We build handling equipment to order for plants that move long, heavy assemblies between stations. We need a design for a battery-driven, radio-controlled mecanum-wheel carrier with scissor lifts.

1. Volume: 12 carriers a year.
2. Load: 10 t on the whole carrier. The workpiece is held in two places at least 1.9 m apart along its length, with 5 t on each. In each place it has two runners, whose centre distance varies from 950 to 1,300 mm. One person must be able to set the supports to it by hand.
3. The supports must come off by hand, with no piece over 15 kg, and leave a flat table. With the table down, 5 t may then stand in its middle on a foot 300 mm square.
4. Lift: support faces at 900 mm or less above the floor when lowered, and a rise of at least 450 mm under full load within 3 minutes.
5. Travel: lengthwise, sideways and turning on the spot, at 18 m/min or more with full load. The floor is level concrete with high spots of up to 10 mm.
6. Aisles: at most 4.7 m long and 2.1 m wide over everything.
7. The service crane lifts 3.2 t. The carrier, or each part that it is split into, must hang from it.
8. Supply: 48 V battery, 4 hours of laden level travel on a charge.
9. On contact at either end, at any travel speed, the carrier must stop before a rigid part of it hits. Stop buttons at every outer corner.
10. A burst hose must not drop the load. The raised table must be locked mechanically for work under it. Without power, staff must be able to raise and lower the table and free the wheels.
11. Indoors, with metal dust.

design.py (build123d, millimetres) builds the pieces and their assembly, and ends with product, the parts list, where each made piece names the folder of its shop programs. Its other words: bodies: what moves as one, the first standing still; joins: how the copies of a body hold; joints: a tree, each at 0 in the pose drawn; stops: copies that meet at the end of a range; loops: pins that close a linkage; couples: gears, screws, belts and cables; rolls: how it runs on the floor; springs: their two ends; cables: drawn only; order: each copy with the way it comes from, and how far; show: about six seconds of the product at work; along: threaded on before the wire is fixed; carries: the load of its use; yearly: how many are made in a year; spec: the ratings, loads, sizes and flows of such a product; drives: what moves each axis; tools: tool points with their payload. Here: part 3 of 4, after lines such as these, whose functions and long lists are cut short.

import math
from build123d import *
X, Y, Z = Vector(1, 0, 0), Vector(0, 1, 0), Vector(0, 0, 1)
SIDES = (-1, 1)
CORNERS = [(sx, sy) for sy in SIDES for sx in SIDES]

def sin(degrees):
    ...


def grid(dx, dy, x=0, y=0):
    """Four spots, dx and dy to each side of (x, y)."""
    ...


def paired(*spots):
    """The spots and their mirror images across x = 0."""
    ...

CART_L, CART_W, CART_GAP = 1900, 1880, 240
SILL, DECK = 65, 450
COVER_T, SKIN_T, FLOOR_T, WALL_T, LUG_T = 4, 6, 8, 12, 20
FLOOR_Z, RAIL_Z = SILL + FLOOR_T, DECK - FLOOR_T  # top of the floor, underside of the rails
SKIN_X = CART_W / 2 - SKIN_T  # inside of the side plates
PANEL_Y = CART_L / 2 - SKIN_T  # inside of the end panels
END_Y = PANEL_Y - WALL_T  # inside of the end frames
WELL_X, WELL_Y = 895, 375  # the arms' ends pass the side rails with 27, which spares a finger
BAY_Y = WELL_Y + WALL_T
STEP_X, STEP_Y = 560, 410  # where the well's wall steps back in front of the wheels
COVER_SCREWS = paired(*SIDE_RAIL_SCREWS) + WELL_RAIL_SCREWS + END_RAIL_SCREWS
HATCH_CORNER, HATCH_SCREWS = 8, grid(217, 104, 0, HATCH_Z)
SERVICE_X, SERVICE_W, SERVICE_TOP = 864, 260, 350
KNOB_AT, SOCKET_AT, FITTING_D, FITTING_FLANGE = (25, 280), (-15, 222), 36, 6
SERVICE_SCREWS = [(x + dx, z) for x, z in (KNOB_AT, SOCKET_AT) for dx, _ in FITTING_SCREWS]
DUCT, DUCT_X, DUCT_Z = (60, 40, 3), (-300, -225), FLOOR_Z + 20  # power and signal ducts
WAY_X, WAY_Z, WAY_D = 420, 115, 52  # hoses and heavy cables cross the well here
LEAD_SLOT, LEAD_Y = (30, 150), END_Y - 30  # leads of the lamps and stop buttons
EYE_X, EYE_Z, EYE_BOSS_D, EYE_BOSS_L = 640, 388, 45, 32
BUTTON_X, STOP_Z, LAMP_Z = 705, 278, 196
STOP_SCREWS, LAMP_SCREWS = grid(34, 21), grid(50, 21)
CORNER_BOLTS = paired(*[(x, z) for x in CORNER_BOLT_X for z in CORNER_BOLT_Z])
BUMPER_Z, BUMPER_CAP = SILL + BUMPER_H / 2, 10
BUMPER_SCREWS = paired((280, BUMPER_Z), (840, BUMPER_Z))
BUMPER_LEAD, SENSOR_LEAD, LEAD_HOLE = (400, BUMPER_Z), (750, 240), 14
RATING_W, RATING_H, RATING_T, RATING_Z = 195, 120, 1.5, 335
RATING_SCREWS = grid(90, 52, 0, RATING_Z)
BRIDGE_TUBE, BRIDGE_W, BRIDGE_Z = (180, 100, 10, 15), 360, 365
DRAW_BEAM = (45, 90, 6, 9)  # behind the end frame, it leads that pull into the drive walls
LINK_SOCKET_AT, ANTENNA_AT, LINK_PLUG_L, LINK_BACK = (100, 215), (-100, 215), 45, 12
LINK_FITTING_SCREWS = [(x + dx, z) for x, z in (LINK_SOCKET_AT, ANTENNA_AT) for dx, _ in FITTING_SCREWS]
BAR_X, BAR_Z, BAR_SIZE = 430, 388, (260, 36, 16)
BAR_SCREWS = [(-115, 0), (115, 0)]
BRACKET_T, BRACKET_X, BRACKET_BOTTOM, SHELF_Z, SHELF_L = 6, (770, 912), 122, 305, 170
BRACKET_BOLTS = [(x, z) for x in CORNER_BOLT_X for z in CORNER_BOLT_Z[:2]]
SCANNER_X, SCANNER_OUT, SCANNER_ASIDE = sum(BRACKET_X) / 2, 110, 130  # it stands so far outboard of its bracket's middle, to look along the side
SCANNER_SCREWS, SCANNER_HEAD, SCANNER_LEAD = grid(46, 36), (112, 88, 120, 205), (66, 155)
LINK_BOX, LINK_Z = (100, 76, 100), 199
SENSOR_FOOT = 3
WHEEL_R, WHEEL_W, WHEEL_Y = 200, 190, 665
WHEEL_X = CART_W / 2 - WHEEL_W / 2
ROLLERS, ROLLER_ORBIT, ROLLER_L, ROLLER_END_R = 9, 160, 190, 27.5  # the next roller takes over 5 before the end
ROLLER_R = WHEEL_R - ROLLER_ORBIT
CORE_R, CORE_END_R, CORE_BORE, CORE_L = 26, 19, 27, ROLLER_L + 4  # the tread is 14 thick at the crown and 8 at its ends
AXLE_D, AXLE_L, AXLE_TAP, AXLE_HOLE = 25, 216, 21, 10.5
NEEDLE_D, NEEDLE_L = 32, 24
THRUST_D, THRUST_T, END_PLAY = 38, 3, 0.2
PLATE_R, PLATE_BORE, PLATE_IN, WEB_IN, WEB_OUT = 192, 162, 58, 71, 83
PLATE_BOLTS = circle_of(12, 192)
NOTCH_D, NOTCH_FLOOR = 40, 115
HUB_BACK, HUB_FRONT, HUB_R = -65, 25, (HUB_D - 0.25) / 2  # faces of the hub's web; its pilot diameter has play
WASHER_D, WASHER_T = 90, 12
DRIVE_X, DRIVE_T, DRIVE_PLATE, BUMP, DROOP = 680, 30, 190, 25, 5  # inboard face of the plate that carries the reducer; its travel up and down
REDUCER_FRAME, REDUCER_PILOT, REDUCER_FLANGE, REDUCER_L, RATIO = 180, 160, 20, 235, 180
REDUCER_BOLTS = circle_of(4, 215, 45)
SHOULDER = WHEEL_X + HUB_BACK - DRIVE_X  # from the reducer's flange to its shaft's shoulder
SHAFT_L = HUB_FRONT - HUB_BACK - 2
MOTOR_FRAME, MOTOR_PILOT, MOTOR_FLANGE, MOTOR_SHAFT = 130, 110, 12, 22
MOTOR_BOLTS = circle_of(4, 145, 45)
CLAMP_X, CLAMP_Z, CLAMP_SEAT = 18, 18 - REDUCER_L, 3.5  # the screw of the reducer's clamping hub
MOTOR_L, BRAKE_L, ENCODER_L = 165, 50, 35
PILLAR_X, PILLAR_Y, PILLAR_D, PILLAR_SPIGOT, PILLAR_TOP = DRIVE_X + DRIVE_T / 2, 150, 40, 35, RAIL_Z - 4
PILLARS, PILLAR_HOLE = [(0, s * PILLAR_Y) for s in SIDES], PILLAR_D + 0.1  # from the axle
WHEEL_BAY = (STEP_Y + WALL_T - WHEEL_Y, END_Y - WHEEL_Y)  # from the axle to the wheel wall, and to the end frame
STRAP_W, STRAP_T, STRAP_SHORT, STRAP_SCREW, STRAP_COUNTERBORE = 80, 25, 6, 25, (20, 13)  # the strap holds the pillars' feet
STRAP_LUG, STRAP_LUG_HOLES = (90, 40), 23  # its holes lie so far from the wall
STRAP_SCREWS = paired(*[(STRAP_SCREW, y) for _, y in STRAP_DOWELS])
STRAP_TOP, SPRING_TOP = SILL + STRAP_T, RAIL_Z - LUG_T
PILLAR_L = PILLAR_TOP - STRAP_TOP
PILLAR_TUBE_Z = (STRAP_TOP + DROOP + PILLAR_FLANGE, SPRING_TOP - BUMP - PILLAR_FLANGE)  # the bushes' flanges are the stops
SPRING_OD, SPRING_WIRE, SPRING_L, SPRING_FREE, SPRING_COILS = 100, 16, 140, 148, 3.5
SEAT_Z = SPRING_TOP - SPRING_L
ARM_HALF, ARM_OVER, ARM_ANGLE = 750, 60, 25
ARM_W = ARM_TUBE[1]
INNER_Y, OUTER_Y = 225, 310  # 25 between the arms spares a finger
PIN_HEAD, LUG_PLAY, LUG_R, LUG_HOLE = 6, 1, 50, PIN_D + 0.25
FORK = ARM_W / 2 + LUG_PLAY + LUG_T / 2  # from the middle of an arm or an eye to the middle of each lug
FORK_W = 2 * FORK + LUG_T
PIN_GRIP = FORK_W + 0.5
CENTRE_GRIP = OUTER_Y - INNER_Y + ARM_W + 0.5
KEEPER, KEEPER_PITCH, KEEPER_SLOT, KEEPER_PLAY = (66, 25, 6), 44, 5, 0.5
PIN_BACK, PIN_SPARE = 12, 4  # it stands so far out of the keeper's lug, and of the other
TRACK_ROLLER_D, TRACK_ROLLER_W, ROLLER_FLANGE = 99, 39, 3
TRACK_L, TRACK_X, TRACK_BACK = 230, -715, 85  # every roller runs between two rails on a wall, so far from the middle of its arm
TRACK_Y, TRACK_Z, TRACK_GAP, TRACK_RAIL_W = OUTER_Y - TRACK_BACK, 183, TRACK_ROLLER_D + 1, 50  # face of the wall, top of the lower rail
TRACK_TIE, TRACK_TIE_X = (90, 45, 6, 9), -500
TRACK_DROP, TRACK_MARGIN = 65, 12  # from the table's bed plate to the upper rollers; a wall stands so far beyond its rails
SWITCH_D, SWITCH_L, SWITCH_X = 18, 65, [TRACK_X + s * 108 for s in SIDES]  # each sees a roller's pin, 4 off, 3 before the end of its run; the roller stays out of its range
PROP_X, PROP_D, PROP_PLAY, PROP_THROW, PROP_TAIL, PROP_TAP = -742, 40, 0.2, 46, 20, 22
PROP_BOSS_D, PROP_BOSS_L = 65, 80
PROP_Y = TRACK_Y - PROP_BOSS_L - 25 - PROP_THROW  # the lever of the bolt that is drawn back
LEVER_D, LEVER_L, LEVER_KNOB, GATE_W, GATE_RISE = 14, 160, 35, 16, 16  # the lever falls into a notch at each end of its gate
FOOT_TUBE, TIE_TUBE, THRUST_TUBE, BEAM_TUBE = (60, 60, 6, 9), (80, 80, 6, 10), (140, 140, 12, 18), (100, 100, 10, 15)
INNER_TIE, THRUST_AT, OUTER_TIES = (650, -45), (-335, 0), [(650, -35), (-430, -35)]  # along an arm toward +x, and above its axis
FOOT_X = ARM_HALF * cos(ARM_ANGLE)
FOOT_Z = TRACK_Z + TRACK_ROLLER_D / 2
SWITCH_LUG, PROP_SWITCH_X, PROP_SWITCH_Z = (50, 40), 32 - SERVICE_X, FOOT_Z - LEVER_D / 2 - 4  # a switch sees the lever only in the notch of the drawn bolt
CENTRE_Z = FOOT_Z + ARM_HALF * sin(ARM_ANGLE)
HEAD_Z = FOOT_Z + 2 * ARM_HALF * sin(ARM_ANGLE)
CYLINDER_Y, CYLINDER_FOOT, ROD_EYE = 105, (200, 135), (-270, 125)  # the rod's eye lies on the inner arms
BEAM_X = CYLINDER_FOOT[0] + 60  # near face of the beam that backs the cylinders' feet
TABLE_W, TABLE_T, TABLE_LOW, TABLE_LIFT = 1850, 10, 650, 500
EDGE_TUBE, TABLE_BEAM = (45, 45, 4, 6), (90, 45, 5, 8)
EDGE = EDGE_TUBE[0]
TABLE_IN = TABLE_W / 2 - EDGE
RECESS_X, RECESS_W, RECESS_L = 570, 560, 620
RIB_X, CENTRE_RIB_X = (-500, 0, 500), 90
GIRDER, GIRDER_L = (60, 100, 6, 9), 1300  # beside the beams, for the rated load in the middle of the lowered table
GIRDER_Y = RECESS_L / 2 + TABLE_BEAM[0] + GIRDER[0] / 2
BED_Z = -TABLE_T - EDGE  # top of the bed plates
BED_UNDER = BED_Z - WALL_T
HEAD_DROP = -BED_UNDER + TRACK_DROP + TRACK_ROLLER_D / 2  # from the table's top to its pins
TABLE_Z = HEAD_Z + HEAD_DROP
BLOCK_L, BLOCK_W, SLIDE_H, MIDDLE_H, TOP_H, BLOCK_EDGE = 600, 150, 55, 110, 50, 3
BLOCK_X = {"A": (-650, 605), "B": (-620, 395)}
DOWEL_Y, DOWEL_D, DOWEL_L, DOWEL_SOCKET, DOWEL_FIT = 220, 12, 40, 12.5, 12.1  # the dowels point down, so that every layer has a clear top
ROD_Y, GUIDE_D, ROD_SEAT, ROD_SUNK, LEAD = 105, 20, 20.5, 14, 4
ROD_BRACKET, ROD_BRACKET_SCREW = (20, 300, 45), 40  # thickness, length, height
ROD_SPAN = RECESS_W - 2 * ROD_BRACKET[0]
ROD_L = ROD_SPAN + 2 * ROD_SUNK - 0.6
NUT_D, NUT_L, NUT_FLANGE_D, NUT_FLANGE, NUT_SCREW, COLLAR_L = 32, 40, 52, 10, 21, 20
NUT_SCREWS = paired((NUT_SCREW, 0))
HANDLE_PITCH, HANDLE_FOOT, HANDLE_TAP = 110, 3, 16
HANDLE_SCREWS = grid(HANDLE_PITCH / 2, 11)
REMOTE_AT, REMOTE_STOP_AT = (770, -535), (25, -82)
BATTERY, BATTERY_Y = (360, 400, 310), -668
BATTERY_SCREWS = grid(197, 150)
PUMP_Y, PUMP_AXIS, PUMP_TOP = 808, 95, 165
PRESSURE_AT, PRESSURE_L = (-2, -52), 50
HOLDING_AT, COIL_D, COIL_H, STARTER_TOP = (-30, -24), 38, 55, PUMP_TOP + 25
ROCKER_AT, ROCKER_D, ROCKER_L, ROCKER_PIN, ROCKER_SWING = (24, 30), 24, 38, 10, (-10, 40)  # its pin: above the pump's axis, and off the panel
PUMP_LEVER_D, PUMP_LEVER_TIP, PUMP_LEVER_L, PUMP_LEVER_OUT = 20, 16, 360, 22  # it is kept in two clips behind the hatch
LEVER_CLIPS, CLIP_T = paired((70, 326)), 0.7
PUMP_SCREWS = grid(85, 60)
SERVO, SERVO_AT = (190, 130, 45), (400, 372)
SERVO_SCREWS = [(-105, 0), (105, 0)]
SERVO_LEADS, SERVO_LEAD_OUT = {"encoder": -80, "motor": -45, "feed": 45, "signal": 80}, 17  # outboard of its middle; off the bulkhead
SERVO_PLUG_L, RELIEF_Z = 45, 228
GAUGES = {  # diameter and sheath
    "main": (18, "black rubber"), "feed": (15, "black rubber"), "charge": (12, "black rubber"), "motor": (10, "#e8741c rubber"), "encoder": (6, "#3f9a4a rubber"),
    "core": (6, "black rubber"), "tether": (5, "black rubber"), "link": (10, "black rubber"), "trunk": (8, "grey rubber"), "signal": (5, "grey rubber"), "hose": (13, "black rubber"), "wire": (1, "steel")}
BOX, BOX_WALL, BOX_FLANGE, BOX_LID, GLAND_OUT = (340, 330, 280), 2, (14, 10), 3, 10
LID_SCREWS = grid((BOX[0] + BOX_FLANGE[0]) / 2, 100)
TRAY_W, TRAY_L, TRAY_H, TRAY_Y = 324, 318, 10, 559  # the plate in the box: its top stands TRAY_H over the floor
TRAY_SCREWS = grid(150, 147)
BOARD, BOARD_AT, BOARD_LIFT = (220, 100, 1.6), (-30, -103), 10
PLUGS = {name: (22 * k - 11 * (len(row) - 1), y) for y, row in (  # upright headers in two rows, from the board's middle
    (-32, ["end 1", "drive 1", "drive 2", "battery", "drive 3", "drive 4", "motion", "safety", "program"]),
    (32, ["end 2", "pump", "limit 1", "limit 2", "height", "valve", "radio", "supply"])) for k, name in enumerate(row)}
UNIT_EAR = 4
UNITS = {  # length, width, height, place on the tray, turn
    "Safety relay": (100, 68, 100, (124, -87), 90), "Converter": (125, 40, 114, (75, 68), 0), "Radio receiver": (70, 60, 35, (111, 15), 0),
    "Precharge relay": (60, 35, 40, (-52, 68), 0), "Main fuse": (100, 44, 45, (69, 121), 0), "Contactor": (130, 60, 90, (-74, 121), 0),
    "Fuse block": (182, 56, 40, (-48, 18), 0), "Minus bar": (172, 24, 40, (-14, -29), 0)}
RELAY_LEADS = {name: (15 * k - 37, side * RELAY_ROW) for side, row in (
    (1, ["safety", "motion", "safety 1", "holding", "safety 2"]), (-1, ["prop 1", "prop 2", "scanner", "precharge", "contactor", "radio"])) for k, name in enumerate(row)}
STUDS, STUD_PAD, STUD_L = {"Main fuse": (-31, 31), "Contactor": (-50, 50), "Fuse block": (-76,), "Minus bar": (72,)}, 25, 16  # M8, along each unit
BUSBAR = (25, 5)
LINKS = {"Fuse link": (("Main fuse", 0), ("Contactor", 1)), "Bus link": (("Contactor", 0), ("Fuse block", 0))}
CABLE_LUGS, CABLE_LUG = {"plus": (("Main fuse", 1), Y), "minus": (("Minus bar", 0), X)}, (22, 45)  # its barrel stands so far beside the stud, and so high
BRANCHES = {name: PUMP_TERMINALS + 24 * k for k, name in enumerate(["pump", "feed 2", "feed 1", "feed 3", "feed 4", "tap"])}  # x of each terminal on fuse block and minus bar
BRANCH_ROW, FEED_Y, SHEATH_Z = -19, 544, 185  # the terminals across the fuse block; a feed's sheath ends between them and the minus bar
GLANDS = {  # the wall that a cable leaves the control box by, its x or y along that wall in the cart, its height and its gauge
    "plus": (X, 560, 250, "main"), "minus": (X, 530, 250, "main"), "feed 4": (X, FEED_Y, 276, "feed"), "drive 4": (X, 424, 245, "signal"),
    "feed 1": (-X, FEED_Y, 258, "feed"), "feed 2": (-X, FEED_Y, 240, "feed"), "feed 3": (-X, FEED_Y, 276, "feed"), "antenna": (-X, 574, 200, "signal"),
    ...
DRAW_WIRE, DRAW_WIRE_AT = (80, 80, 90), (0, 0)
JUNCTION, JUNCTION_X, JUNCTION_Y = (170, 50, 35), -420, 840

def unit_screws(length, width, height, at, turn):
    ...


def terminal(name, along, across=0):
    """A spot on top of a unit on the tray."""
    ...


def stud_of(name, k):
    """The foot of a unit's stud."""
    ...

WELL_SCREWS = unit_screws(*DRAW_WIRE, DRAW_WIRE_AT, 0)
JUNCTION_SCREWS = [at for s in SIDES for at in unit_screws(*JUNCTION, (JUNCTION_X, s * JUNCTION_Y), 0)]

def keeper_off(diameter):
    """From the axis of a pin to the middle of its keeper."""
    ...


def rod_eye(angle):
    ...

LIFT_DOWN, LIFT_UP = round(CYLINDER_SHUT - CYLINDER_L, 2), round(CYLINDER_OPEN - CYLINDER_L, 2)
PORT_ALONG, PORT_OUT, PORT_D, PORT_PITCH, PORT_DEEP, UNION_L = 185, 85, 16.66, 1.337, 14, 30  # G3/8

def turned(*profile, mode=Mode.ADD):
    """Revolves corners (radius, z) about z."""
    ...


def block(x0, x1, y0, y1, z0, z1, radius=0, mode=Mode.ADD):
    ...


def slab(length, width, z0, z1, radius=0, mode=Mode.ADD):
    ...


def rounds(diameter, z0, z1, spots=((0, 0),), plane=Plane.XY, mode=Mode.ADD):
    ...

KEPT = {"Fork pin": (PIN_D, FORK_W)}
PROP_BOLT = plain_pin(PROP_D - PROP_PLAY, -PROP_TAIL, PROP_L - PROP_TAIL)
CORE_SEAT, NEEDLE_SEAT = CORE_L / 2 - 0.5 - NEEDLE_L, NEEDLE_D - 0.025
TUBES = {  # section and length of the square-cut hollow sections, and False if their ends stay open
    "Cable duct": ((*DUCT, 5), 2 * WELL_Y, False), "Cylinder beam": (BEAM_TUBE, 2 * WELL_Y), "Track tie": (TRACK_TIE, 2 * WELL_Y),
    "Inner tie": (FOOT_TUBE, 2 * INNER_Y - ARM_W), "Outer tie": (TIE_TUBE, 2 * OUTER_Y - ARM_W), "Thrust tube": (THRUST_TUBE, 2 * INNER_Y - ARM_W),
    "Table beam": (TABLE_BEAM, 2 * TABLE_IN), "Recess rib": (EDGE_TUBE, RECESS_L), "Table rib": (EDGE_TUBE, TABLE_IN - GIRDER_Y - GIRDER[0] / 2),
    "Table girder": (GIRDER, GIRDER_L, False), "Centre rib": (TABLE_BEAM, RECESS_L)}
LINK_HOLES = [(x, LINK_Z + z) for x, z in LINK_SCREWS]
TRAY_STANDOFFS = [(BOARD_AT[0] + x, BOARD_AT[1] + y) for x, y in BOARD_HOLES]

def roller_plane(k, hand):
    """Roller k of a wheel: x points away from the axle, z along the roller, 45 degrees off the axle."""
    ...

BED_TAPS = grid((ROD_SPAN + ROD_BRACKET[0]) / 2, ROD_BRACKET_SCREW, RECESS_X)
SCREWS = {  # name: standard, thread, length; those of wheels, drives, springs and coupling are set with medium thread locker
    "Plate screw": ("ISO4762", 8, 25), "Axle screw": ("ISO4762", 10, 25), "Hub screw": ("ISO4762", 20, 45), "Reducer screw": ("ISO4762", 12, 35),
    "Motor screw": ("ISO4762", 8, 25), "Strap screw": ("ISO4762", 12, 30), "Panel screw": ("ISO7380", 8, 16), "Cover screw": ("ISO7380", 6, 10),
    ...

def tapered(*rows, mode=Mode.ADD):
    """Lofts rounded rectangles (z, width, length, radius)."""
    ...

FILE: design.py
def make_remote_case():
    with BuildPart() as part:
        tapered((5, 96, 170, 25), (17, 112, 190, 30), (110, 142, 236, 36))
        rounds(22, 0, 5, grid(32, 68))
    return part.part


def make_remote_deck():  # its front, on +x, lies lower than its back and ends
    with BuildPart() as part:
        slab(152, 250, 110, 142, 40)
        block(56, 80, -130, 130, 128, 142, mode=Mode.SUBTRACT)
    return part.part


def make_remote_guard():  # the guard frame, with both joysticks under it
    sticks = [(-10, -45), (-10, 45)]
    with BuildPart() as part:
        tapered((128, 139, 234, 37), (242, 196, 297, 45))
        block(-100, 56, -150, 150, 128, 142, mode=Mode.SUBTRACT)
        tapered((148, 122, 218, 26), (242, 168, 269, 31), mode=Mode.SUBTRACT)
        with BuildSketch(Plane.XZ):  # the rail is high at the back, and dips toward the front
            Polygon((-62, 242), (-30, 222), (100, 212), (100, 243), (-62, 243), align=None)
        extrude(amount=160, both=True, mode=Mode.SUBTRACT)
        for plane, width in ((Plane.YZ, 150), (Plane.XZ, 84)):
            with BuildSketch(plane):
                with Locations((0, 178)):
                    Trapezoid(width, 42, 65, rotation=180)
            extrude(amount=160, both=True, mode=Mode.SUBTRACT)
        rounds(12, 148, 190, sticks)
        rounds(26, 186, 206, sticks)
    return part.part


def make_remote_stop():
    with BuildPart() as part:
        turned((0, 148), (9, 148), (9, 160), (16, 162), (16, 172), (0, 175))
    return part.part


# ================================================================ where each copy stands, what it moves with, and how it goes in
PLACES, BODIES = {}, {"frame": []}
JOINS, JOINTS, LOOPS, STOPS, COUPLES, DRIVES, SPRINGS, CABLES, TYRES, TOOLS, LOADED = ([] for _ in range(11))


def lay(origin, u=X, v=Y):
    """A place whose x lies along u and whose y lies along v."""
    return Plane(origin, x_dir=u, z_dir=u.cross(v)).location


def aim(origin, way, u=None):
    """A place whose z points that way."""
    return Plane(origin, x_dir=u or (X if abs(way.X) < 0.5 else Z), z_dir=way).location


def spot(place, *point):
    return [round(v, 3) for v in (place * Pos(*point)).position]


def z_of(place):
    return Plane(place).z_dir


def put(piece, body, base, *places):
    """Adds copies of a piece, placed from base, to a body, and gives their names."""
    names = []
    for place in places or [Location()]:
        PLACES.setdefault(piece, []).append(base * place)
        names.append(f"{piece}-{len(PLACES[piece])}")
    BODIES.setdefault(body, []).extend(names)
    return names


def place_of(copy):
    piece, _, number = copy.rpartition("-")
    return PLACES[piece][int(number) - 1]


def join(kind, copies, *others):
    JOINS.extend([a, b, kind] for a in copies for group in others for b in group)


def step(copies, way=None, travel=0):
    return {"put": copies, "from": list(way), "travel": travel} if travel else {"put": copies}


def along_z(copies, travel, *way_out):
    """A step for copies that come in along their own z; from behind, if the travel is negative. way_out: further moves, until they are outside."""
    way = z_of(place_of(copies[0]))
    if way_out:
        return {"put": copies, "path": [list(move) for move in (way * travel, *way_out)]}
    return step(copies, way * math.copysign(1, travel), abs(travel))


def screws(piece, body, base, spots, z=0, *way_out):
    """Screws on spots of the face z of base, and the step that drives them."""
    return along_z(put(piece, body, base, *[Pos(x, y, z) for x, y in spots]), SCREWS[piece][2] + 2, *way_out)


def group(name, steps, way=None, travel=0, path=None):
    last = {"put": ["@" + name], "path": path} if path else step(["@" + name], way, travel)
    return [{"group": name, "steps": steps}, last]


def joint(name, kind, on, moves, at, axis, **more):
    JOINTS.append({"name": name, "type": kind, "on": on, "moves": moves, "at": at, "axis": list(axis), **more})


def pinned(piece, clip, grip, body, base, place, *way_out):
    """A headed pin, its circlip and its grease nipple, and their three steps."""
    head, ring = put(piece, body, base, place), put(clip, body, base, place * Pos(0, 0, grip + 0.05))
    nipple = put("Grease nipple", body, base, place * Pos(0, 0, -PIN_HEAD) * Rot(180, 0, 0))
    return [along_z(head, -(grip + 9), *way_out), along_z(ring, 9), along_z(nipple, 10)]


def kept(piece, body, base, place, *way_out, keeper_way=()):
    """A pin in a fork, its keeper and screws on the +x side of its place, and its grease nipple; and their four steps."""
    diameter, width = KEPT[piece]
    face = base * place * lay((keeper_off(diameter), 0, 0), Y, X)
    shaft, keeper = put(piece, body, base, place), put("Keeper plate", body, face, Pos(0, 0, KEEPER[2] / 2))
    nipple = put("Grease nipple", body, base, place * Pos(0, 0, -PIN_BACK) * Rot(180, 0, 0))
    keeper_way = keeper_way or way_out
    moves = Plane(face).y_dir * (KEEPER_SLOT + 3), z_of(face) * 30, *keeper_way
    return [along_z(shaft, -(width + PIN_SPARE + 2), *way_out), {"put": keeper, "path": [list(move) for move in moves]},
            screws("Keeper screw", body, face, paired((KEEPER_PITCH / 2, 0)), KEEPER[2], *keeper_way), along_z(nipple, 10)]

def build_frame(cart, linked):
    """The frame is MAG welded in a jig, then drilled, reamed, tapped and painted. linked: the end that faces the other cart."""
    def weld(piece, way, travel, places, *onto):
        copies = put(piece, "frame", cart, *places)
        join("weld", copies, *onto)
        steps.append(step(copies, way, travel))
        return copies

    floor = put("Floor", "frame", cart, Pos(0, 0, SILL + FLOOR_T / 2))
    steps, rail_z, tracks, brackets, lugs = [step(floor)], DECK - FLOOR_T / 2, [], {}, []
    beam = weld("Cylinder beam", Z, 50, [lay((BEAM_X + BEAM_TUBE[0] / 2, 0, FLOOR_Z + BEAM_TUBE[1] / 2), Y, -X)], floor)
    weld("Cylinder foot", Z, 130, [lay((0, a * CYLINDER_Y + b * FORK, 0), X, Z) for a, b in CORNERS], floor, beam)
    feet = weld("Foot lug", Z, 130, [lay((0, a * INNER_Y + b * FORK, 0), X, Z) for a, b in CORNERS], floor, beam)
    tie = weld("Track tie", Z, 50, [lay((TRACK_TIE_X, 0, FLOOR_Z + TRACK_TIE[1] / 2), Y, -X)], floor)
    for s in SIDES:
        tracks += weld("Track wall", Z, 60, [lay((0, s * (TRACK_Y - LUG_T / 2), 0), X, Z)], floor, tie)
        weld("Prop boss", Y * -s, 30, [aim((PROP_X, s * TRACK_Y, FOOT_Z), Y * -s)], tracks[-1:])
        weld("Track rail", Y * s, 50, [Pos(TRACK_X, s * (TRACK_Y + TRACK_RAIL_W / 2), z) for z in (TRACK_Z - LUG_T / 2, TRACK_Z + TRACK_GAP + LUG_T / 2)], tracks[-1:])
    weld("Cable duct", Z, 50, [lay((x, 0, DUCT_Z), Y, -X) for x in DUCT_X], floor)
    for s, piece in zip(SIDES, ("Valve panel", "Service panel")):
        panel = weld(piece, Z, 50, [lay((s * (SERVICE_X + SKIN_T / 2), 0, 0), Y * s, Z)], floor)
        if s < 0:
            weld("Switch lug", Z, 160, [Pos(PROP_SWITCH_X, side * PROP_Y, PROP_SWITCH_Z - LUG_T / 2) for side in SIDES], panel)
    wheel_walls, ends, rails = {}, {}, {}
    for sy in SIDES:
        bulkhead = weld("Bulkhead", Y * sy, 50, [lay((0, sy * (WELL_Y + WALL_T / 2), 0), X, Z)], floor, beam, tie)
        walls = []
        for sx in SIDES:
            wall = weld("Drive wall", Z, 400, [lay((sx * (STEP_X - WALL_T / 2), 0, 0), Y * sy, Z)], floor, bulkhead)
            wheel_walls[sx, sy] = weld("Wheel wall", Z, 400, [lay((0, sy * (STEP_Y + WALL_T / 2), 0), X * sx, Z)], floor, wall)
            walls.append(wall)
        ends[sy] = weld("End frame", Y * sy, 50, [lay((0, sy * (END_Y + WALL_T / 2), 0), X, Z)], floor, *walls)
        weld("Eye boss", Y * sy, 40, [aim((sx * EYE_X, sy * PANEL_Y, EYE_Z), Y * -sy) for sx in SIDES], ends[sy])
        for sx, wall in zip(SIDES, walls):
            over = lay((sx * PILLAR_X, sy * WHEEL_Y, SPRING_TOP + LUG_T / 2), X * sx, Y * sy)
            brackets[sx, sy] = weld("Spring bracket", Z, 50, [over], wall, wheel_walls[sx, sy], ends[sy])
            for s, y, root in zip(SIDES, WHEEL_BAY, (wheel_walls[sx, sy], ends[sy])):
                lugs += weld("Strap lug", -Z, 60, [lay((sx * PILLAR_X, sy * (WHEEL_Y + y), STRAP_TOP + LUG_T / 2), X * -s * sy, Y * -s * sy)], root)
        if sy == linked:
            weld("Draw beam", Z, 140, [Pos(0, sy * (END_Y - DRAW_BEAM[0] / 2), BRIDGE_Z)], ends[sy], *walls)
        rails[sy] = weld("Well rail", Z, 50, [lay((0, 0, rail_z), X, Y * sy)], bulkhead, wheel_walls[-1, sy], wheel_walls[1, sy])
        weld("End rail", Z, 50, [lay((0, 0, rail_z), X, Y * sy)], ends[sy], *walls)
    for sx in SIDES:
        across = [ends[-1], ends[1], wheel_walls[sx, -1], wheel_walls[sx, 1]]
        rail = weld("Side rail", Z, 50, [lay((0, 0, rail_z), X * sx, Y)], *across)
        weld("Side plate", X * sx, 50, [lay((sx * (SKIN_X + SKIN_T / 2), 0, 0), Y, Z)], floor, rail, feet if sx > 0 else tracks, *across)
    for sx, sy in CORNERS:
        steps.append(along_z(put("Way grommet", "frame", cart, aim((sx * WAY_X, sy * (WELL_Y + WALL_T / 2), WAY_Z), Y * sy)), 90))
        steps.append(along_z(put("Lug grommet", "frame", cart, aim((WAY_X, sy * INNER_Y + sx * FORK, WAY_Z), Y * sx)), 30, Z * 400))
        slot = lay((sx * (STEP_X - WALL_T / 2), sy * LEAD_Y, (STOP_Z + LAMP_Z) / 2), Y * -sx, Z)
        steps.append(along_z(put("Slot grommet", "frame", cart, slot), 40, Y * -sy * 60, Z * 300))
    for lug in lugs:  # one jig drills both lugs and the spring bracket
        dowel = put("Dowel", "frame", place_of(lug), aim((0, STRAP_LUG_HOLES, LUG_T / 2), -Z))
        join("press", dowel, [lug])
        steps.append(step(dowel, -Z, 60))
    return steps, brackets


def build_roller(name, wheel, place):
    core, tread = put("Roller core", name, place), put("Roller tread", name, place)
    bearings = put("Needle bearing", name, place, *[aim((0, 0, s * CORE_SEAT), Z * s) for s in SIDES])
    axle = put("Roller axle", wheel, place)
    washers = put("Thrust washer", wheel, place, *[aim((0, 0, s * (CORE_L + END_PLAY) / 2), Z * s) for s in SIDES])
    join("overmould", tread, core)
    join("press", bearings, core)
    joint(name, "hinge", wheel, name, spot(place, 0, 0, 0), z_of(place))
    steps = [step(core), along_z(tread, CORE_L + 2), *[along_z([b], NEEDLE_L + 2) for b in bearings], along_z(axle, AXLE_L + 2),
             *[along_z([w], 15) for w in washers]]
    ends = [screws("Axle screw", wheel, place * aim((0, 0, 0), Z * s), [(0, 0)], NOTCH_FLOOR) for s in SIDES]
    return tread, group(name, steps, Plane(place).x_dir, 2 * ROLLER_R + 10) + ends


def build_wheel(name, place, hand):
    """The plates' screws are run in first, and tightened once the nine axles have clocked the plates."""
    hub = put("Hub", name, place)
    steps, treads = [step(hub)], []
    for side in (place * Rot(0, 0, 180), place * Rot(0, 0, 180) * Rot(180, 0, 0)):
        steps.append(along_z(put("Right wheel plate" if hand > 0 else "Left wheel plate", name, side), 30))
        steps.append(screws("Plate screw", name, side, PLATE_BOLTS, WEB_OUT))
    for k in range(ROLLERS):
        tread, fitting = build_roller(f"{name} roller {k + 1}", name, place * Rot(0, 0, 180) * roller_plane(k, hand).location)
        treads += tread
        steps += fitting
    TYRES.append([name, *treads])
    return group(name, steps, z_of(place), WHEEL_W + 20)


def build_drive(name, cart, sx, sy, bracket):
    """One corner: reducer and motor on their sprung plate, and the wheel. The drive goes in from below, on its pillars and their strap."""
    carrier, wheel, rotor, out = f"suspension {name}", f"wheel {name}", f"rotor {name}", X * sx
    corner = cart * lay((sx * PILLAR_X, sy * WHEEL_Y, 0), X * sy, Y * sy)
    plate = put("Drive plate", carrier, corner, lay((0, 0, WHEEL_R), Y, Z))
    steps, bushes = [step(plate)], []
    for x, y in PILLARS:
        ends = [aim((x, y, z), Z * -s) for s, z in zip(SIDES, PILLAR_TUBE_Z)]
        tube, seat = put("Pillar tube", carrier, corner, ends[0]), put("Spring seat", carrier, corner, Pos(x, y, SEAT_Z - WALL_T / 2))
        bushes += put("Pillar bush", carrier, corner, *ends)
        join("weld", tube, plate, seat)
        join("press", bushes[-2:], tube)
        steps += [step(tube, Y * math.copysign(1, sy * y), 50), step(seat, Z, SPRING_L)]
    reducer = cart * aim((sx * DRIVE_X, sy * WHEEL_Y, WHEEL_R), out, Z)
    motor = reducer * Pos(0, 0, -REDUCER_L)
    housing, output, sun = put("Reducer housing", carrier, reducer), put("Reducer output", wheel, reducer), put("Reducer input", rotor, reducer)
    stator, shaft = put("Motor stator", carrier, motor), put("Motor rotor", rotor, motor)
    tail = put("Motor brake", carrier, motor) + put("Motor encoder", carrier, motor)
    join("clamp", sun, shaft)
    key = put("Wheel key", wheel, reducer)
    steps += [*[along_z([b], -45) for b in bushes],
              step(housing + output + sun, -out, SHOULDER + SHAFT_L + 10),
              screws("Reducer screw", carrier, reducer * Rot(180, 0, 0), REDUCER_BOLTS, REDUCER_FLANGE), step(stator + shaft + tail, -out, 70),
              screws("Motor screw", carrier, motor * Rot(180, 0, 0), MOTOR_BOLTS, MOTOR_FLANGE),
              screws("Clamp screw", rotor, reducer * Plane.XZ.location, [(CLAMP_X, CLAMP_Z)], CLAMP_SEAT, z_of(reducer * Plane.XZ.location) * 70),
              step(key, Z, 20)]
    strap = put("Pillar strap", "frame", corner, Pos(0, 0, SILL))
    pillars, coils, nipples = (put(piece, "frame", corner, *[Pos(x, y, z) for x, y in PILLARS])
                               for piece, z in (("Pillar", STRAP_TOP), ("Coil spring", SEAT_Z), ("Grease nipple", PILLAR_TOP)))
    join("press", pillars, strap)
    steps = [step(strap), step(pillars, Z, 30), *group(carrier, steps, Z, PILLAR_L), step(coils, Z, SPRING_L + 30), step(nipples, Z, 10)]
    steps = [*group(f"drive {name}", steps, -Z, DECK), screws("Strap screw", "frame", corner * Pos(0, 0, SILL) * Rot(0, 180, 0), STRAP_SCREWS, -STRAP_COUNTERBORE[1])]
    hub = reducer * Pos(0, 0, WHEEL_X - DRIVE_X)
    steps += [*build_wheel(wheel, hub, -sx * sy), along_z(put("Hub washer", wheel, hub, Pos(0, 0, HUB_FRONT + WASHER_T / 2)), 80),
              screws("Hub screw", wheel, hub, [(0, 0)], HUB_FRONT + WASHER_T)]
    joint(carrier, "slide", "frame", carrier, spot(corner, *PILLARS[0], WHEEL_R), Z, range=[-DROOP, BUMP])
    joint(wheel, "hinge", carrier, wheel, spot(hub, 0, 0, 0), X)
    joint(rotor, "hinge", carrier, rotor, spot(motor, 0, 0, 0), X)
    STOPS.extend([{"joint": carrier, "at": BUMP, "between": bushes[1:2] + bracket}, {"joint": carrier, "at": -DROOP, "between": bushes[:1] + strap}])
    SPRINGS.extend({"copy": coil, "from": [carrier, spot(corner, *at, SEAT_Z)], "to": ["frame", spot(corner, *at, SPRING_TOP)]} for coil, at in zip(coils, PILLARS))
    COUPLES.append({"follows": rotor, "drive": wheel, "ratio": RATIO, "between": sun + output, "unit": True})
    # 1 kW at 3000 rpm is 3.2 N m, 8 at its peak; three planetary stages pass 0.9 of it
    DRIVES.append({"joint": wheel, "by": stator + shaft, "rated": 515, "peak": 1290, "speed": 3000 * 6 / RATIO, "brake": True})
    return steps


def build_arms(tag, kind, place, y, ties):
    """One welded scissor frame; place has its x along the arms toward +x, and its origin on the centre pins."""
    body, arms, steps, bushes = f"{kind} arms {tag}", [], [], []
    facing = 1 if kind == "inner" else -1  # toward the other frame
    for s in SIDES:
        arm = put("Scissor arm", body, place, lay((0, s * y, 0), X, Z))
        ends = [aim((x, s * (y + facing * ARM_W / 2), 0), Y * -s * facing) for x in (-ARM_HALF, 0, ARM_HALF)]
        bosses = put("End boss", body, place, ends[0], ends[2]) + put("Centre boss", body, place, ends[1])
        liners = put("End bush", body, place, ends[0], ends[2]) + put("Centre bush", body, place, ends[1])
        join("weld", arm, bosses)
        JOINS.extend([liner, boss, "press"] for liner, boss in zip(liners, bosses))
        steps += group(f"bossed {arm[0]}", [step(arm), step(bosses, Y * s, ARM_W + 5)], Y * s, 50 * bool(arms))
        if not arms:
            tubes = [put(piece, body, place, lay((along, 0, above), Y, -X))[0] for piece, (along, above) in ties]
            steps.append(step(tubes, -Y * s, 50))
        join("weld", arm, tubes)
        arms += arm
        bushes.append(along_z(liners, -(ARM_W + 10)))
    if kind == "inner":
        lugs = put("Rod lug", body, place, *[lay((0, a * CYLINDER_Y + b * FORK, 0), X, Z) for a, b in CORNERS])
        join("weld", lugs, tubes[1:])
        steps.append(step(lugs, z_of(place), 150))
    return body, steps + bushes


def build_lift(tag, cart):
    """The scissor lies across the cart, pinned on the +x side and rolling on the other."""
    middle = cart * Pos(0, 0, CENTRE_Z)
    inner_at, outer_at = middle * Rot(0, ARM_ANGLE, 0), middle * Rot(0, -ARM_ANGLE, 0)
    inner, inner_steps = build_arms(tag, "inner", inner_at, INNER_Y, [("Inner tie", INNER_TIE), ("Thrust tube", THRUST_AT)])
    outer, outer_steps = build_arms(tag, "outer", outer_at, OUTER_Y, [("Outer tie", at) for at in OUTER_TIES])
    table = f"table {tag}"
    joint(inner, "hinge", "frame", inner, spot(cart, FOOT_X, 0, FOOT_Z), Y)
    joint(outer, "hinge", inner, outer, spot(middle, 0, 0, 0), -Y)
    joint(table, "hinge", outer, table, spot(cart, FOOT_X, 0, HEAD_Z), Y)
    LOOPS.append({"type": "slot", "between": ["frame", f"lower track roller {tag}2"], "at": spot(cart, -FOOT_X, OUTER_Y - ARM_W, FOOT_Z), "axis": list(Y), "along": list(X)})
    LOOPS.append({"type": "slot", "between": [table, f"upper track roller {tag}2"], "at": spot(cart, -FOOT_X, INNER_Y - ARM_W, HEAD_Z), "axis": list(Y), "along": list(X)})
    steps = outer_steps + group(inner, inner_steps, -Plane(inner_at).x_dir, 1400)
    for s in SIDES:
        head = aim((0, s * (OUTER_Y + ARM_W / 2), 0), Y * -s)
        steps += pinned("Centre pin", "Circlip 60", CENTRE_GRIP, outer, middle, head)
        for body, y, z, level in ((outer, OUTER_Y, FOOT_Z, "lower"), (inner, INNER_Y, HEAD_Z, "upper")):
            name, way = f"{level} track roller {tag}{(s + 3) // 2}", Y * -s
            head = aim(Vector(-FOOT_X, s * y, z) - way * (ARM_W / 2), way)
            seat = head * Pos(0, 0, ARM_W + 0.2 + ROLLER_FLANGE)
            roller, bush = put("Track roller", name, cart, seat), put("Roller bush", name, cart, seat)
            join("press", bush, roller)
            joint(name, "hinge", body, name, spot(cart * seat, 0, 0, 0), Y)
            pin_in, *rest = pinned("End pin", "Circlip 50", PIN_GRIP, body, cart, head)
            steps += [pin_in, *group(name, [step(roller), along_z(bush, -45)], way, 60), *rest]
    shift = FOOT_X + TRACK_X + TRACK_L / 2 + TRACK_ROLLER_D / 2 + 2  # until the rollers are out of their tracks
    steps = group(f"scissor {tag}", steps, path=[[shift, 0, 0], [0, 0, 140], [-shift, 0, 0], [0, 0, 400]])
    steps[-1]["turn"] = {"at": spot(cart, -FOOT_X, 0, FOOT_Z), "axis": list(-Y), "angle": 6}
    eye = rod_eye(ARM_ANGLE)
    push = Vector(eye[0] - CYLINDER_FOOT[0], 0, eye[1] - CYLINDER_FOOT[1]).normalized()
    for s in SIDES:
        steps += kept("Fork pin", "frame", cart, aim((FOOT_X, s * (INNER_Y - FORK_W / 2), FOOT_Z), Y * s, -Z), X * 120, Z * 800)
    for s in SIDES:
        n, y, outside = (s + 3) // 2, s * CYLINDER_Y, s * (CYLINDER_Y + FORK_W / 2)
        barrel_body, rod_body, name = f"barrel {tag}{n}", f"rod {tag}{n}", f"lift {tag}" if s < 0 else f"second cylinder {tag}"
        barrel = put("Cylinder barrel", barrel_body, cart, aim((CYLINDER_FOOT[0], y, CYLINDER_FOOT[1]), push, Y.cross(push)))
        rod = put("Cylinder rod", rod_body, cart, aim((eye[0], y, eye[1]), push, Y.cross(push)))
        union = put("Hose union", barrel_body, place_of(*barrel), aim((PORT_OUT, 0, PORT_ALONG), X))
        steps += [step(barrel + rod, Z, 800), along_z(union, PORT_DEEP + 2, Z * 800)]
        steps += kept("Fork pin", "frame", cart, aim((CYLINDER_FOOT[0], outside, CYLINDER_FOOT[1]), Y * -s, -Z),
                      Y * s * 15, Z * 30, X * -350, Y * -s * 235, X * -380, Z * 800,
                      keeper_way=[X * -100, Z * 70, X * -250, Y * -s * 175, X * -380, Z * 800])
        steps += kept("Fork pin", inner, cart, aim((eye[0], outside, eye[1]), Y * -s, z_of(inner_at)), Z * 300)
        foot = spot(cart, CYLINDER_FOOT[0], y, CYLINDER_FOOT[1])
        joint(barrel_body, "hinge", "frame", barrel_body, foot, Y)
        travel = [LIFT_DOWN, LIFT_UP]
        joint(name, "slide", barrel_body, rod_body, foot, push, **({"range": travel} if s < 0 else {}))
        LOOPS.append({"between": [rod_body, inner], "at": spot(cart, eye[0], y, eye[1]), "axis": list(Y)})
        if s < 0:
            # 2 x 78.5 cm2 at 180 bar, 200 at the relief valve; 2 L/min give 2.1 mm/s, which lift the table 350 mm/min at the top, and the flow valve throttles it.
            # The rated load needs 144 bar at the bottom and 98 at the top: by the pressure sensor and the height, lifting stops at 110 % of that.
            STOPS.extend({"joint": name, "at": end, "between": rod + barrel} for end in travel)
            DRIVES.append({"joint": name, "by": barrel + rod, "rated": 283000, "peak": 314000, "speed": 2.1, "brake": True})
    wire_lift(tag, cart, push)
    return steps, shift


def build_props(tag, cart):
    """Each bolt's lever is lifted out of its notch, pushed along the gate and let fall; it is worked from outside, with the hatch off."""
    steps, gate = [], [f"Valve panel-{len(PLACES['Valve panel'])}"]
    reach, rise = SERVICE_X + SKIN_T + PROP_X, GATE_RISE + GATE_W - LEVER_D / 2  # to the upper edge of the gate
    lifted = round(math.degrees(math.atan(rise / reach) - math.asin(LEVER_D / 2 / math.hypot(reach, rise))), 2)
    for s in SIDES:
        name, at = f"prop {tag}{(s + 3) // 2}", cart * aim((PROP_X, s * PROP_Y, FOOT_Z), Y * s, -X)
        bolt, lever = put("Prop bolt", name, at), put("Prop lever", name, at, aim((PROP_BOLT[1][0], 0, 0), X))
        switch = put("Prop switch", "frame", cart, Pos(PROP_SWITCH_X, s * PROP_Y, PROP_SWITCH_Z))
        steps += [along_z(switch, -30, X * 45, Z * 400), along_z(bolt, -(PROP_BOSS_L + 5), Z * 400), along_z(lever, LEVER_L + 50)]
        throw = sorted((0, s * PROP_THROW))
        joint(name, "turn-slide", "frame", name, spot(at, 0, 0, 0), Y, range={"slide": throw, "turn": [0, lifted]},
              after={f"{name}.turn": lifted, f"lift {tag}": LIFT_UP}, holds_by=lever + gate)
        STOPS.extend({"joint": f"{name}.{move}", "at": end, "between": lever + gate} for move, ends in (("slide", throw), ("turn", (0, lifted))) for end in ends)
    return steps


def build_block(name, table, top, side, x):
    """A support block on its guide rod and lead screw, in the recess on that side."""
    block_body, screw_body = f"block {name}", f"block screw {name}"
    recess, at = top * Pos(side * RECESS_X, 0, BED_Z), top * Pos(x, 0, BED_Z)
    slide = put("Slide", block_body, at)
    seats = [aim((BLOCK_W / 2, s * ROD_Y, SLIDE_H / 2), X, Y) for s in SIDES]
    bush, nut = put("Guide bush", block_body, at, seats[0]), put("Lead nut", block_body, at, seats[1])
    rod = put("Guide rod", table, recess, aim((0, -ROD_Y, SLIDE_H / 2), X))
    screw = put("Lead screw", screw_body, recess, aim((0, ROD_Y, SLIDE_H / 2), X))
    brackets = put("Rod bracket", table, recess, *[lay((s * (ROD_SPAN + ROD_BRACKET[0]) / 2, 0, 0), X * -s, Y * -s) for s in SIDES])
    steps = [step(slide), step(bush, X, NUT_L + 5), step(nut + screw, X, ROD_L), *[screws("Nut screw", block_body, at * seat, NUT_SCREWS, NUT_FLANGE) for seat in seats],
             step(rod, X, ROD_L), *[step([b], X * s, 20) for b, s in zip(brackets, SIDES)]]
    steps = group(f"slide {name}", steps, Z, 80)
    steps.append(screws("Bracket screw", table, recess, [(bx - RECESS_X, by) for bx, by in BED_TAPS], ROD_BRACKET[2] - 9))
    below, z = slide, SLIDE_H
    for piece, height in (("Middle block", MIDDLE_H), ("Top block", TOP_H)):
        layer = put(piece, block_body, at, Pos(0, 0, z))
        dowels = put("Dowel", block_body, at, *[aim((0, s * DOWEL_Y, z + DOWEL_L / 2), -Z) for s in SIDES])
        join("press", dowels, layer)
        join("rests", layer, below)
        steps += group(f"layer {layer[0]}", [step(layer), step(dowels, -Z, DOWEL_L)], Z, DOWEL_L)
        for s in SIDES:
            end = at * aim((0, s * BLOCK_L / 2, z + height / 2), Y * s)
            steps += [along_z(put("Handle", block_body, end), 20), screws("Handle screw", block_body, end, HANDLE_SCREWS, HANDLE_FOOT)]
        below, z = layer, z + height
    off = x - side * RECESS_X
    travel = [BLOCK_W / 2 - ROD_SPAN / 2 - off, ROD_SPAN / 2 - COLLAR_L - NUT_FLANGE - BLOCK_W / 2 - off]
    joint(screw_body, "hinge", table, screw_body, spot(recess, 0, ROD_Y, SLIDE_H / 2), -X, range=[t * 360 / LEAD for t in travel], holds_by=nut + screw)
    joint(block_body, "slide", table, block_body, spot(at, 0, -ROD_Y, SLIDE_H / 2), X)
    COUPLES.append({"follows": block_body, "drive": screw_body, "ratio": LEAD / 360, "between": nut + screw, "unit": True})
    STOPS.extend([{"joint": screw_body, "at": travel[0] * 360 / LEAD, "between": slide + brackets[:1]}, {"joint": screw_body, "at": travel[1] * 360 / LEAD, "between": nut + screw}])
    LOADED.extend(below)
    return steps, below


def build_table(tag, cart, shift):
    """The table is MAG welded upside down on its plate."""
    def weld(piece, places, *onto):
        copies = put(piece, table, top, *places)
        join("weld", copies, *onto)
        steps.append(step(copies, -Z, 60))
        return copies

    table, top, z = f"table {tag}", cart * Pos(0, 0, TABLE_Z), -TABLE_T - EDGE / 2
    plate = put("Table plate", table, top, *[lay((0, 0, -TABLE_T / 2), X * s, Y * s) for s in SIDES])
    under = {-1: plate[:1], 0: plate, 1: plate[1:]}  # by the side of the seam
    join("weld", under[-1], under[1])
    steps, edges = [step(under[-1]), step(under[1], X, 30)], []
    for k in range(4):
        edges += weld("Edge tube", [Rot(0, 0, 90 * k) * Pos(0, TABLE_IN + EDGE / 2, z)], under[-round(sin(90 * k))], edges[-1:])
    beam_y = (RECESS_L + TABLE_BEAM[0]) / 2
    beams = weld("Table beam", [Pos(0, s * beam_y, z) for s in SIDES], plate, edges[1::2])
    for s, beam in zip(SIDES, beams):
        girder = weld("Table girder", [Pos(0, s * GIRDER_Y, -TABLE_T - GIRDER[1] / 2)], plate, [beam])
        for side, x in zip(under, RIB_X):
            weld("Table rib", [lay((x, s * (TABLE_IN - TUBES["Table rib"][1] / 2), z), Y, -X)], under[side], girder)
    beds = {}
    for s in SIDES:
        weld("Centre rib", [lay((s * CENTRE_RIB_X, 0, z), Y * s, X * -s)], under[s], beams)
        rib = weld("Recess rib", [lay((s * (RECESS_X - (RECESS_W + EDGE) / 2), 0, z), Y * -s, X * s)], under[s], beams)
        beds[s] = weld("Bed plate", [lay((0, 0, BED_Z - WALL_T / 2), X * s, Y)], beams, rib)
    weld("Table lug", [lay((FOOT_X, a * OUTER_Y + b * FORK, -HEAD_DROP), X, Z) for a, b in CORNERS], beds[1])
    for s in SIDES:
        face, top_rail = INNER_Y - TRACK_BACK, BED_UNDER - TRACK_DROP + LUG_T / 2
        hanger = weld("Track hanger", [lay((TRACK_X, s * (face - LUG_T / 2), BED_UNDER), X, Z)], beds[-1])
        rails = put("Upper rail", table, top, *[Pos(TRACK_X, s * (face + TRACK_RAIL_W / 2), top_rail - drop) for drop in (0, TRACK_GAP + LUG_T)])
        join("weld", rails, hanger)
        steps.append(step(rails, Y * s, 60))
    steps = group(table, steps, path=[[2 * TRACK_L - shift - 120, 0, 0], [0, 0, 300]])
    for s in SIDES:
        steps += kept("Fork pin", table, cart, aim((FOOT_X, s * (OUTER_Y + FORK_W / 2), HEAD_Z), Y * -s, Z))
    for side, x in zip(SIDES, BLOCK_X[tag]):
        fitting, last = build_block(f"{tag}{(side + 3) // 2}", table, top, side, x)
        steps += fitting
    TOOLS.append({"on": plate[0], "at": spot(top, 0, 0, 0), "payload_kg": 5000})
    if tag == "B":
        at = top * Pos(*REMOTE_AT, 0)
        remote = put("Remote case", table, at) + put("Remote deck", table, at) + put("Remote guard", table, at) + put("Remote stop", table, at, Pos(*REMOTE_STOP_AT, 0))
        join("rests", remote[:1], under[1])
        steps.append(step(remote, Z, 50))
    return steps


def build_pump_lever(tag, front, pump):
    """The hand pump's socket, and the steps that stow its lever on the valve panel."""
    name, pivot = f"hand pump {tag}", front * Pos(*SOCKET_AT, 0) * Pos(0, *ROCKER_AT)
    rocker = put("Pump socket", name, pivot)
    joint(name, "hinge", "frame", name, spot(pivot, 0, 0, 0), Y, range=list(ROCKER_SWING), holds_by=rocker + pump)
    STOPS.extend({"joint": name, "at": end, "between": rocker + pump} for end in ROCKER_SWING)
    clips = put("Lever clip", "frame", front, *[Pos(*at, 0) for at in LEVER_CLIPS])
    lever = put("Pump lever", "frame", front, aim((0, LEVER_CLIPS[0][1], PUMP_LEVER_OUT), X))
    join("clamp", clips, lever)
    return rocker, [along_z(clips, 80), screws("Unit screw", "frame", front, LEVER_CLIPS, CLIP_T), step(lever, -X, 80)]


def build_busbars(cart):
    """Copper links join main fuse, contactor and fuse block; the battery's two cables end in lugs."""
    links = [put(name, "frame", cart, lay(stud_of(*a) + Z * BUSBAR[1] / 2, way := (stud_of(*b) - stud_of(*a)).normalized(), Z.cross(way)))[0] for name, (a, b) in LINKS.items()]
    lugs = put("Cable lug", "frame", cart, *[aim(stud_of(*on), Z, way) for on, way in CABLE_LUGS.values()])
    nuts = put("Terminal nut", "frame", cart, *[Pos(stud_of(name, k) + Z * BUSBAR[1]) for name in STUDS for k in range(len(STUDS[name]))])
    return [step(links + lugs, Z, 30), step(nuts, Z, 30)]


def build_electrics(tag, cart):
    floor = cart * Pos(0, 0, FLOOR_Z)
    steps = [step(put("Battery", "frame", floor, Pos(0, BATTERY_Y, 0)), Z, 400), screws("Floor screw", "frame", floor * Pos(0, BATTERY_Y, 0), BATTERY_SCREWS, UNIT_EAR)]
    pump, tray = floor * Pos(0, PUMP_Y, 0), floor * Pos(0, TRAY_Y, 0)
    shelf = tray * Pos(0, 0, TRAY_H)
    sheet = put("Control tray", "frame", shelf, Pos(0, 0, -COVER_T / 2))
    posts = put("Standoff", "frame", shelf, *[Pos(x, y, -COVER_T) for x, y in TRAY_STANDOFFS])
    join("press", posts, sheet)
    fitting = [step(sheet), step(posts, -Z, 15), step(put("Control board", "frame", shelf, Pos(*BOARD_AT, BOARD_LIFT - COVER_T)), Z, 20),
               screws("Board screw", "frame", shelf, TRAY_STANDOFFS, BOARD_LIFT - COVER_T + BOARD[2])]
    for name, unit in UNITS.items():
        fitting += [step(put(name, "frame", shelf, Pos(*unit[3], 0) * Rot(0, 0, unit[4])), Z, 20), screws("Unit screw", "frame", shelf, unit_screws(*unit), UNIT_EAR)]
    fitting += build_busbars(cart)
    box, rim = put("Control box", "frame", tray), tray * Pos(0, 0, BOX[2])
    fitting = [step(box), *group(f"plate {sheet[0]}", fitting, Z, BOX[2])]
    steps += group(f"controls {box[0]}", fitting, path=[[0, 0, 60], [0, 65, 0], [0, 0, 340]])
    steps += [screws("Tray screw", "frame", shelf, TRAY_SCREWS, 0, Z * BOX[2], Y * 60, Z * 200),
              along_z(put("Box lid", "frame", rim), 20, Y * 65, Z * 200), screws("Lid screw", "frame", rim, LID_SCREWS, BOX_LID, Y * 60, Z * 200)]
    steps += [step(put("Power unit", "frame", pump), Z, 400), screws("Floor screw", "frame", pump, PUMP_SCREWS, UNIT_EAR),
              step(put("Pressure sensor", "frame", pump, Pos(*PRESSURE_AT, PUMP_TOP)), Z, 20),
              step(put("Holding valve", "frame", pump, Pos(*HOLDING_AT, PUMP_TOP)), Z, 30)]
    for sx, sy in CORNERS:
        for piece, z, along in (("Strain relief", RELIEF_Z, sx), ("Servo drive", SERVO_AT[1], -sy)):
            at = cart * aim((sx * SERVO_AT[0], sy * BAY_Y, z), Y * sy, X * along)
            steps += [along_z(put(piece, "frame", at), 80, Z * 250), screws("Mounting screw", "frame", at, SERVO_SCREWS, UNIT_EAR, Y * sy * 60, Z * 250)]
    boxes = put("Draw-wire encoder", "frame", floor, Pos(*DRAW_WIRE_AT, 0)) + put("Junction box", "frame", floor, *[Pos(JUNCTION_X, s * JUNCTION_Y, 0) for s in SIDES])
    steps += [step(boxes, Z, 400), screws("Mounting screw", "frame", floor, WELL_SCREWS + JUNCTION_SCREWS, UNIT_EAR)]
    steps.append(along_z(put("Limit switch", "frame", cart, *[aim((x, -TRACK_Y, FOOT_Z), -Y) for x in SWITCH_X]), -30))
    for s, upper, lower in ((1, "Isolator", "Service socket"), (-1, "Lowering valve", "Hand pump")):
        front = cart * lay((s * (SERVICE_X + SKIN_T), 0, 0), Y * s, Z)
        fittings = put(upper, "frame", front, Pos(*KNOB_AT, 0)) + put(lower, "frame", front, Pos(*SOCKET_AT, 0))
        rocker, stowing = build_pump_lever(tag, front, fittings[1:]) if s < 0 else ([], [])
        steps += [along_z(fittings + rocker, 130), screws("Fitting screw", "frame", front, SERVICE_SCREWS, FITTING_FLANGE), *stowing]
    return steps

def build_end(tag, cart, sy, linked):
    """An end panel with its lamps, stop buttons and bumper, and what is screwed on through it."""
    back = cart * lay((0, sy * PANEL_Y, 0), X * -sy, Z)  # x across, y up, z away from the cart
    front, inward = back * Pos(0, 0, SKIN_T), back * Rot(0, 180, 0)
    panel = put("Link panel" if linked else "End panel", "frame", back, Pos(0, 0, SKIN_T / 2))
    steps, fitting_screws = [step(panel)], []
    for s in SIDES:
        stop, lamp = Pos(s * BUTTON_X, STOP_Z, 0), Pos(s * BUTTON_X, LAMP_Z, 0)
        steps += [along_z(put("Stop body", "frame", back, stop) + put("Stop mushroom", "frame", back, stop), -50), along_z(put("Lamp", "frame", back, lamp), -30)]
        fitting_screws += [(s * BUTTON_X + x, z + y) for z, spots in ((STOP_Z, STOP_SCREWS), (LAMP_Z, LAMP_SCREWS)) for x, y in spots]
    steps += [screws("Fitting screw", "frame", front, fitting_screws), along_z(put("Bumper" if linked else "End bumper", "frame", front, Pos(0, BUMPER_Z, 0)), 20),
              screws("Bumper screw", "frame", inward, BUMPER_SCREWS)]
    if linked:
        steps += [along_z(put("Lead grommet", "frame", back, *[Pos(x, z, SKIN_T / 2) for x, z in paired(SENSOR_LEAD)]), 20),
                  along_z(put("Sensor bar" if sy > 0 else "Code strip", "frame", front, *[Pos(s * BAR_X, BAR_Z, 0) for s in SIDES]), 20),
                  screws("Bar screw", "frame", front, paired(*[(BAR_X + dx, BAR_Z) for dx, _ in BAR_SCREWS]), 11),
                  along_z(put("Link socket", "frame", front, Pos(*LINK_SOCKET_AT, 0)) + put("Antenna", "frame", front, Pos(*ANTENNA_AT, 0)), 25),
                  screws("Fitting screw", "frame", front, LINK_FITTING_SCREWS, FITTING_FLANGE)]
    else:
        steps += [along_z(put("Rating plate", "frame", front, Pos(0, 0, RATING_T / 2)), 20), screws("Rating screw", "frame", front, RATING_SCREWS, RATING_T)]
    steps = group(f"panel {panel[0]}", steps, Y * sy, 70)
    covered = paired(*BRACKET_BOLTS) if linked else []
    steps += [screws("Panel screw", "frame", front, [at for at in CORNER_BOLTS if at not in covered]),
              along_z(put("Eye bolt", "frame", front, *[Pos(s * EYE_X, EYE_Z, 0) for s in SIDES]), 35)]
    if linked:  # the two link sensors stand on opposite sides, and each looks at the other cart
        face, bracket = front * Pos(SCANNER_X, 0, 0), cart * Rot(0, 0, 90 - 90 * sy) * Pos(SCANNER_X, CART_L / 2, 0)
        steps.append(along_z(put("Sensor plate", "frame", face, Pos(0, 0, BRACKET_T / 2)), 20))
        steps.append(step(put("Scanner bracket", "frame", bracket), Y * sy, 20))
        steps += [screws("Shelf screw", "frame", front, covered, BRACKET_T), along_z(put("Link sensor", "frame", face, Pos(0, LINK_Z, BRACKET_T)), 20),
                  screws("Sensor screw", "frame", face, LINK_HOLES, BRACKET_T + SENSOR_FOOT)]
        shelf = bracket * Pos(SCANNER_ASIDE, SCANNER_OUT, SHELF_Z)
        steps += [step(put("Scanner", "frame", shelf), Z, 20), screws("Sensor screw", "frame", shelf, SCANNER_SCREWS, SENSOR_FOOT)]
    return steps


def build_covers(cart):
    steps = []
    for s in SIDES:
        deck, side = cart * lay((0, 0, DECK), X * s, Y * s), cart * lay((s * CART_W / 2, 0, 0), Y * s, Z)
        for piece, face, spots in (("Deck cover", deck, COVER_SCREWS), ("Hatch", side, HATCH_SCREWS)):
            steps += [along_z(put(piece, "frame", face, Pos(0, 0, COVER_T / 2)), 30), screws("Cover screw", "frame", face, spots, COVER_T)]
    return steps


def cable(gauge, cart, *corners, end=None):
    """A cable along straight runs, whose corners are rounded to 3.5 diameters; end: (body, place) where it plugs, against z, into a link that moves."""
    diameter, finish = GAUGES[gauge]
    points = [Vector(spot(cart, *corner)) for corner in corners]
    ways = [(b - a).normalized() for a, b in zip(points, points[1:])]
    through = [(points[0], ways[0])]
    for point, before, after in zip(points[1:], ways, ways[1:]):
        back = 3.5 * diameter * math.tan(math.radians(before.get_angle(after)) / 2)
        through += [(point - before * back, before), (point + after * back, after)]
    through = [("frame", *stop) for stop in through + [(points[-1], ways[-1])]] + ([(end[0], end[1].position, -z_of(end[1]))] if end else [])
    CABLES.append({"d": diameter, "finish": finish, "through": [[body, [round(v, 2) for v in at], [round(v, 4) for v in way]] for body, at, way in through]})


def relay(name):
    return terminal("Safety relay", *RELAY_LEADS[name])


def branch(unit, name):
    """A branch's terminal on the fuse block or the minus bar."""
    return terminal(unit, BRANCHES[name] - UNITS[unit][3][0], BRANCH_ROW * (unit == "Fuse block"))


def plug(name):
    """The spot of a plug on the control board."""
    return BOARD_AT[0] + PLUGS[name][0], TRAY_Y + BOARD_AT[1] + PLUGS[name][1], FLOOR_Z + TRAY_H - COVER_T + BOARD_LIFT + BOARD[2]


def down_to(x, y, level, z):
    return [(x, y, level), (x, y, z)]


def arched(start, level, end):
    """From one terminal up to that level, and down to the other."""
    return [start, (*start[:2], level), (*end[:2], level), end]


def out_of_box(name, cart, start, out, *corners):
    """A cable from a terminal through its gland, to the x or y that out gives, and on by the corners."""
    wall, along, level, gauge = GLANDS[name]
    x, y, _ = start
    inside, outside = ((x, along), (out, along)) if wall.X else ((along, y), (along, out))
    cable(gauge, cart, start, *[(*at, level) for at in dict.fromkeys([(x, y), inside, outside])], *corners)


def through_duct(name, cart, start, duct, lane, y, *corners):
    """The same for a cable that drops into a duct, and runs to y in the battery's bay."""
    x = DUCT_X[duct] + lane
    out_of_box(name, cart, start, x, (x, GLANDS[name][1], DUCT_Z), (x, y, DUCT_Z), *[(x, y, c) if isinstance(c, int) else c for c in corners])


def feed_end(name, cart):
    """Lays a feed's two cores to its fuse and to the minus bar, and gives the end of its sheath."""
    for s, unit in zip(SIDES, ("Minus bar", "Fuse block")):
        x, y, z = branch(unit, name)
        cable("core", cart, *down_to(x, FEED_Y + s * 3.5, SHEATH_Z, SHEATH_Z - 12), *down_to(x, y, z + 15, z))
    return BRANCHES[name], FEED_Y, SHEATH_Z


def wire_drives(tag, cart):
    bottom, y = SERVO_AT[1] - SERVO[1] / 2 - SERVO_PLUG_L, BAY_Y + SERVO_LEAD_OUT
    for n, (sx, sy) in enumerate(CORNERS, 1):
        flange, carrier, x = DRIVE_X - REDUCER_L, f"suspension {tag}{n}", {gauge: sx * (SERVO_AT[0] + out) for gauge, out in SERVO_LEADS.items()}
        for gauge, socket_x, socket_z in (("motor", flange - MOTOR_L + 30, MOTOR_FRAME / 2 + 22), ("encoder", flange - MOTOR_L - BRAKE_L - 16, 62)):
            cable(gauge, cart, *down_to(x[gauge], sy * y, bottom, 182), (x[gauge], sy * 480, 182), (x[gauge], sy * 480, 250),
                  end=(carrier, cart * Pos(sx * socket_x, sy * WHEEL_Y, WHEEL_R + socket_z)))
        feed, bus, level = f"feed {n}", f"drive {n}", 147 + 5 * sx
        fuse, to_feed, to_bus = feed_end(feed, cart), down_to(x["feed"], sy * y, 165, bottom), down_to(x["signal"], sy * y, level, bottom)
        if sy < 0:
            through_duct(feed, cart, fuse, 0, 12 * sx, -445, *[(-150, -440, 165)] * (sx > 0), *to_feed)
            through_duct(bus, cart, plug(bus), 1, 1 - 3 * sx, -408 - 4 * sx, level, *to_bus)
        else:
            out_of_box(feed, cart, fuse, sx * 330, (x["feed"], GLANDS[feed][1], 165), *to_feed)
            out_of_box(bus, cart, plug(bus), sx * 262, (sx * 262, GLANDS[bus][1], level), *to_bus)
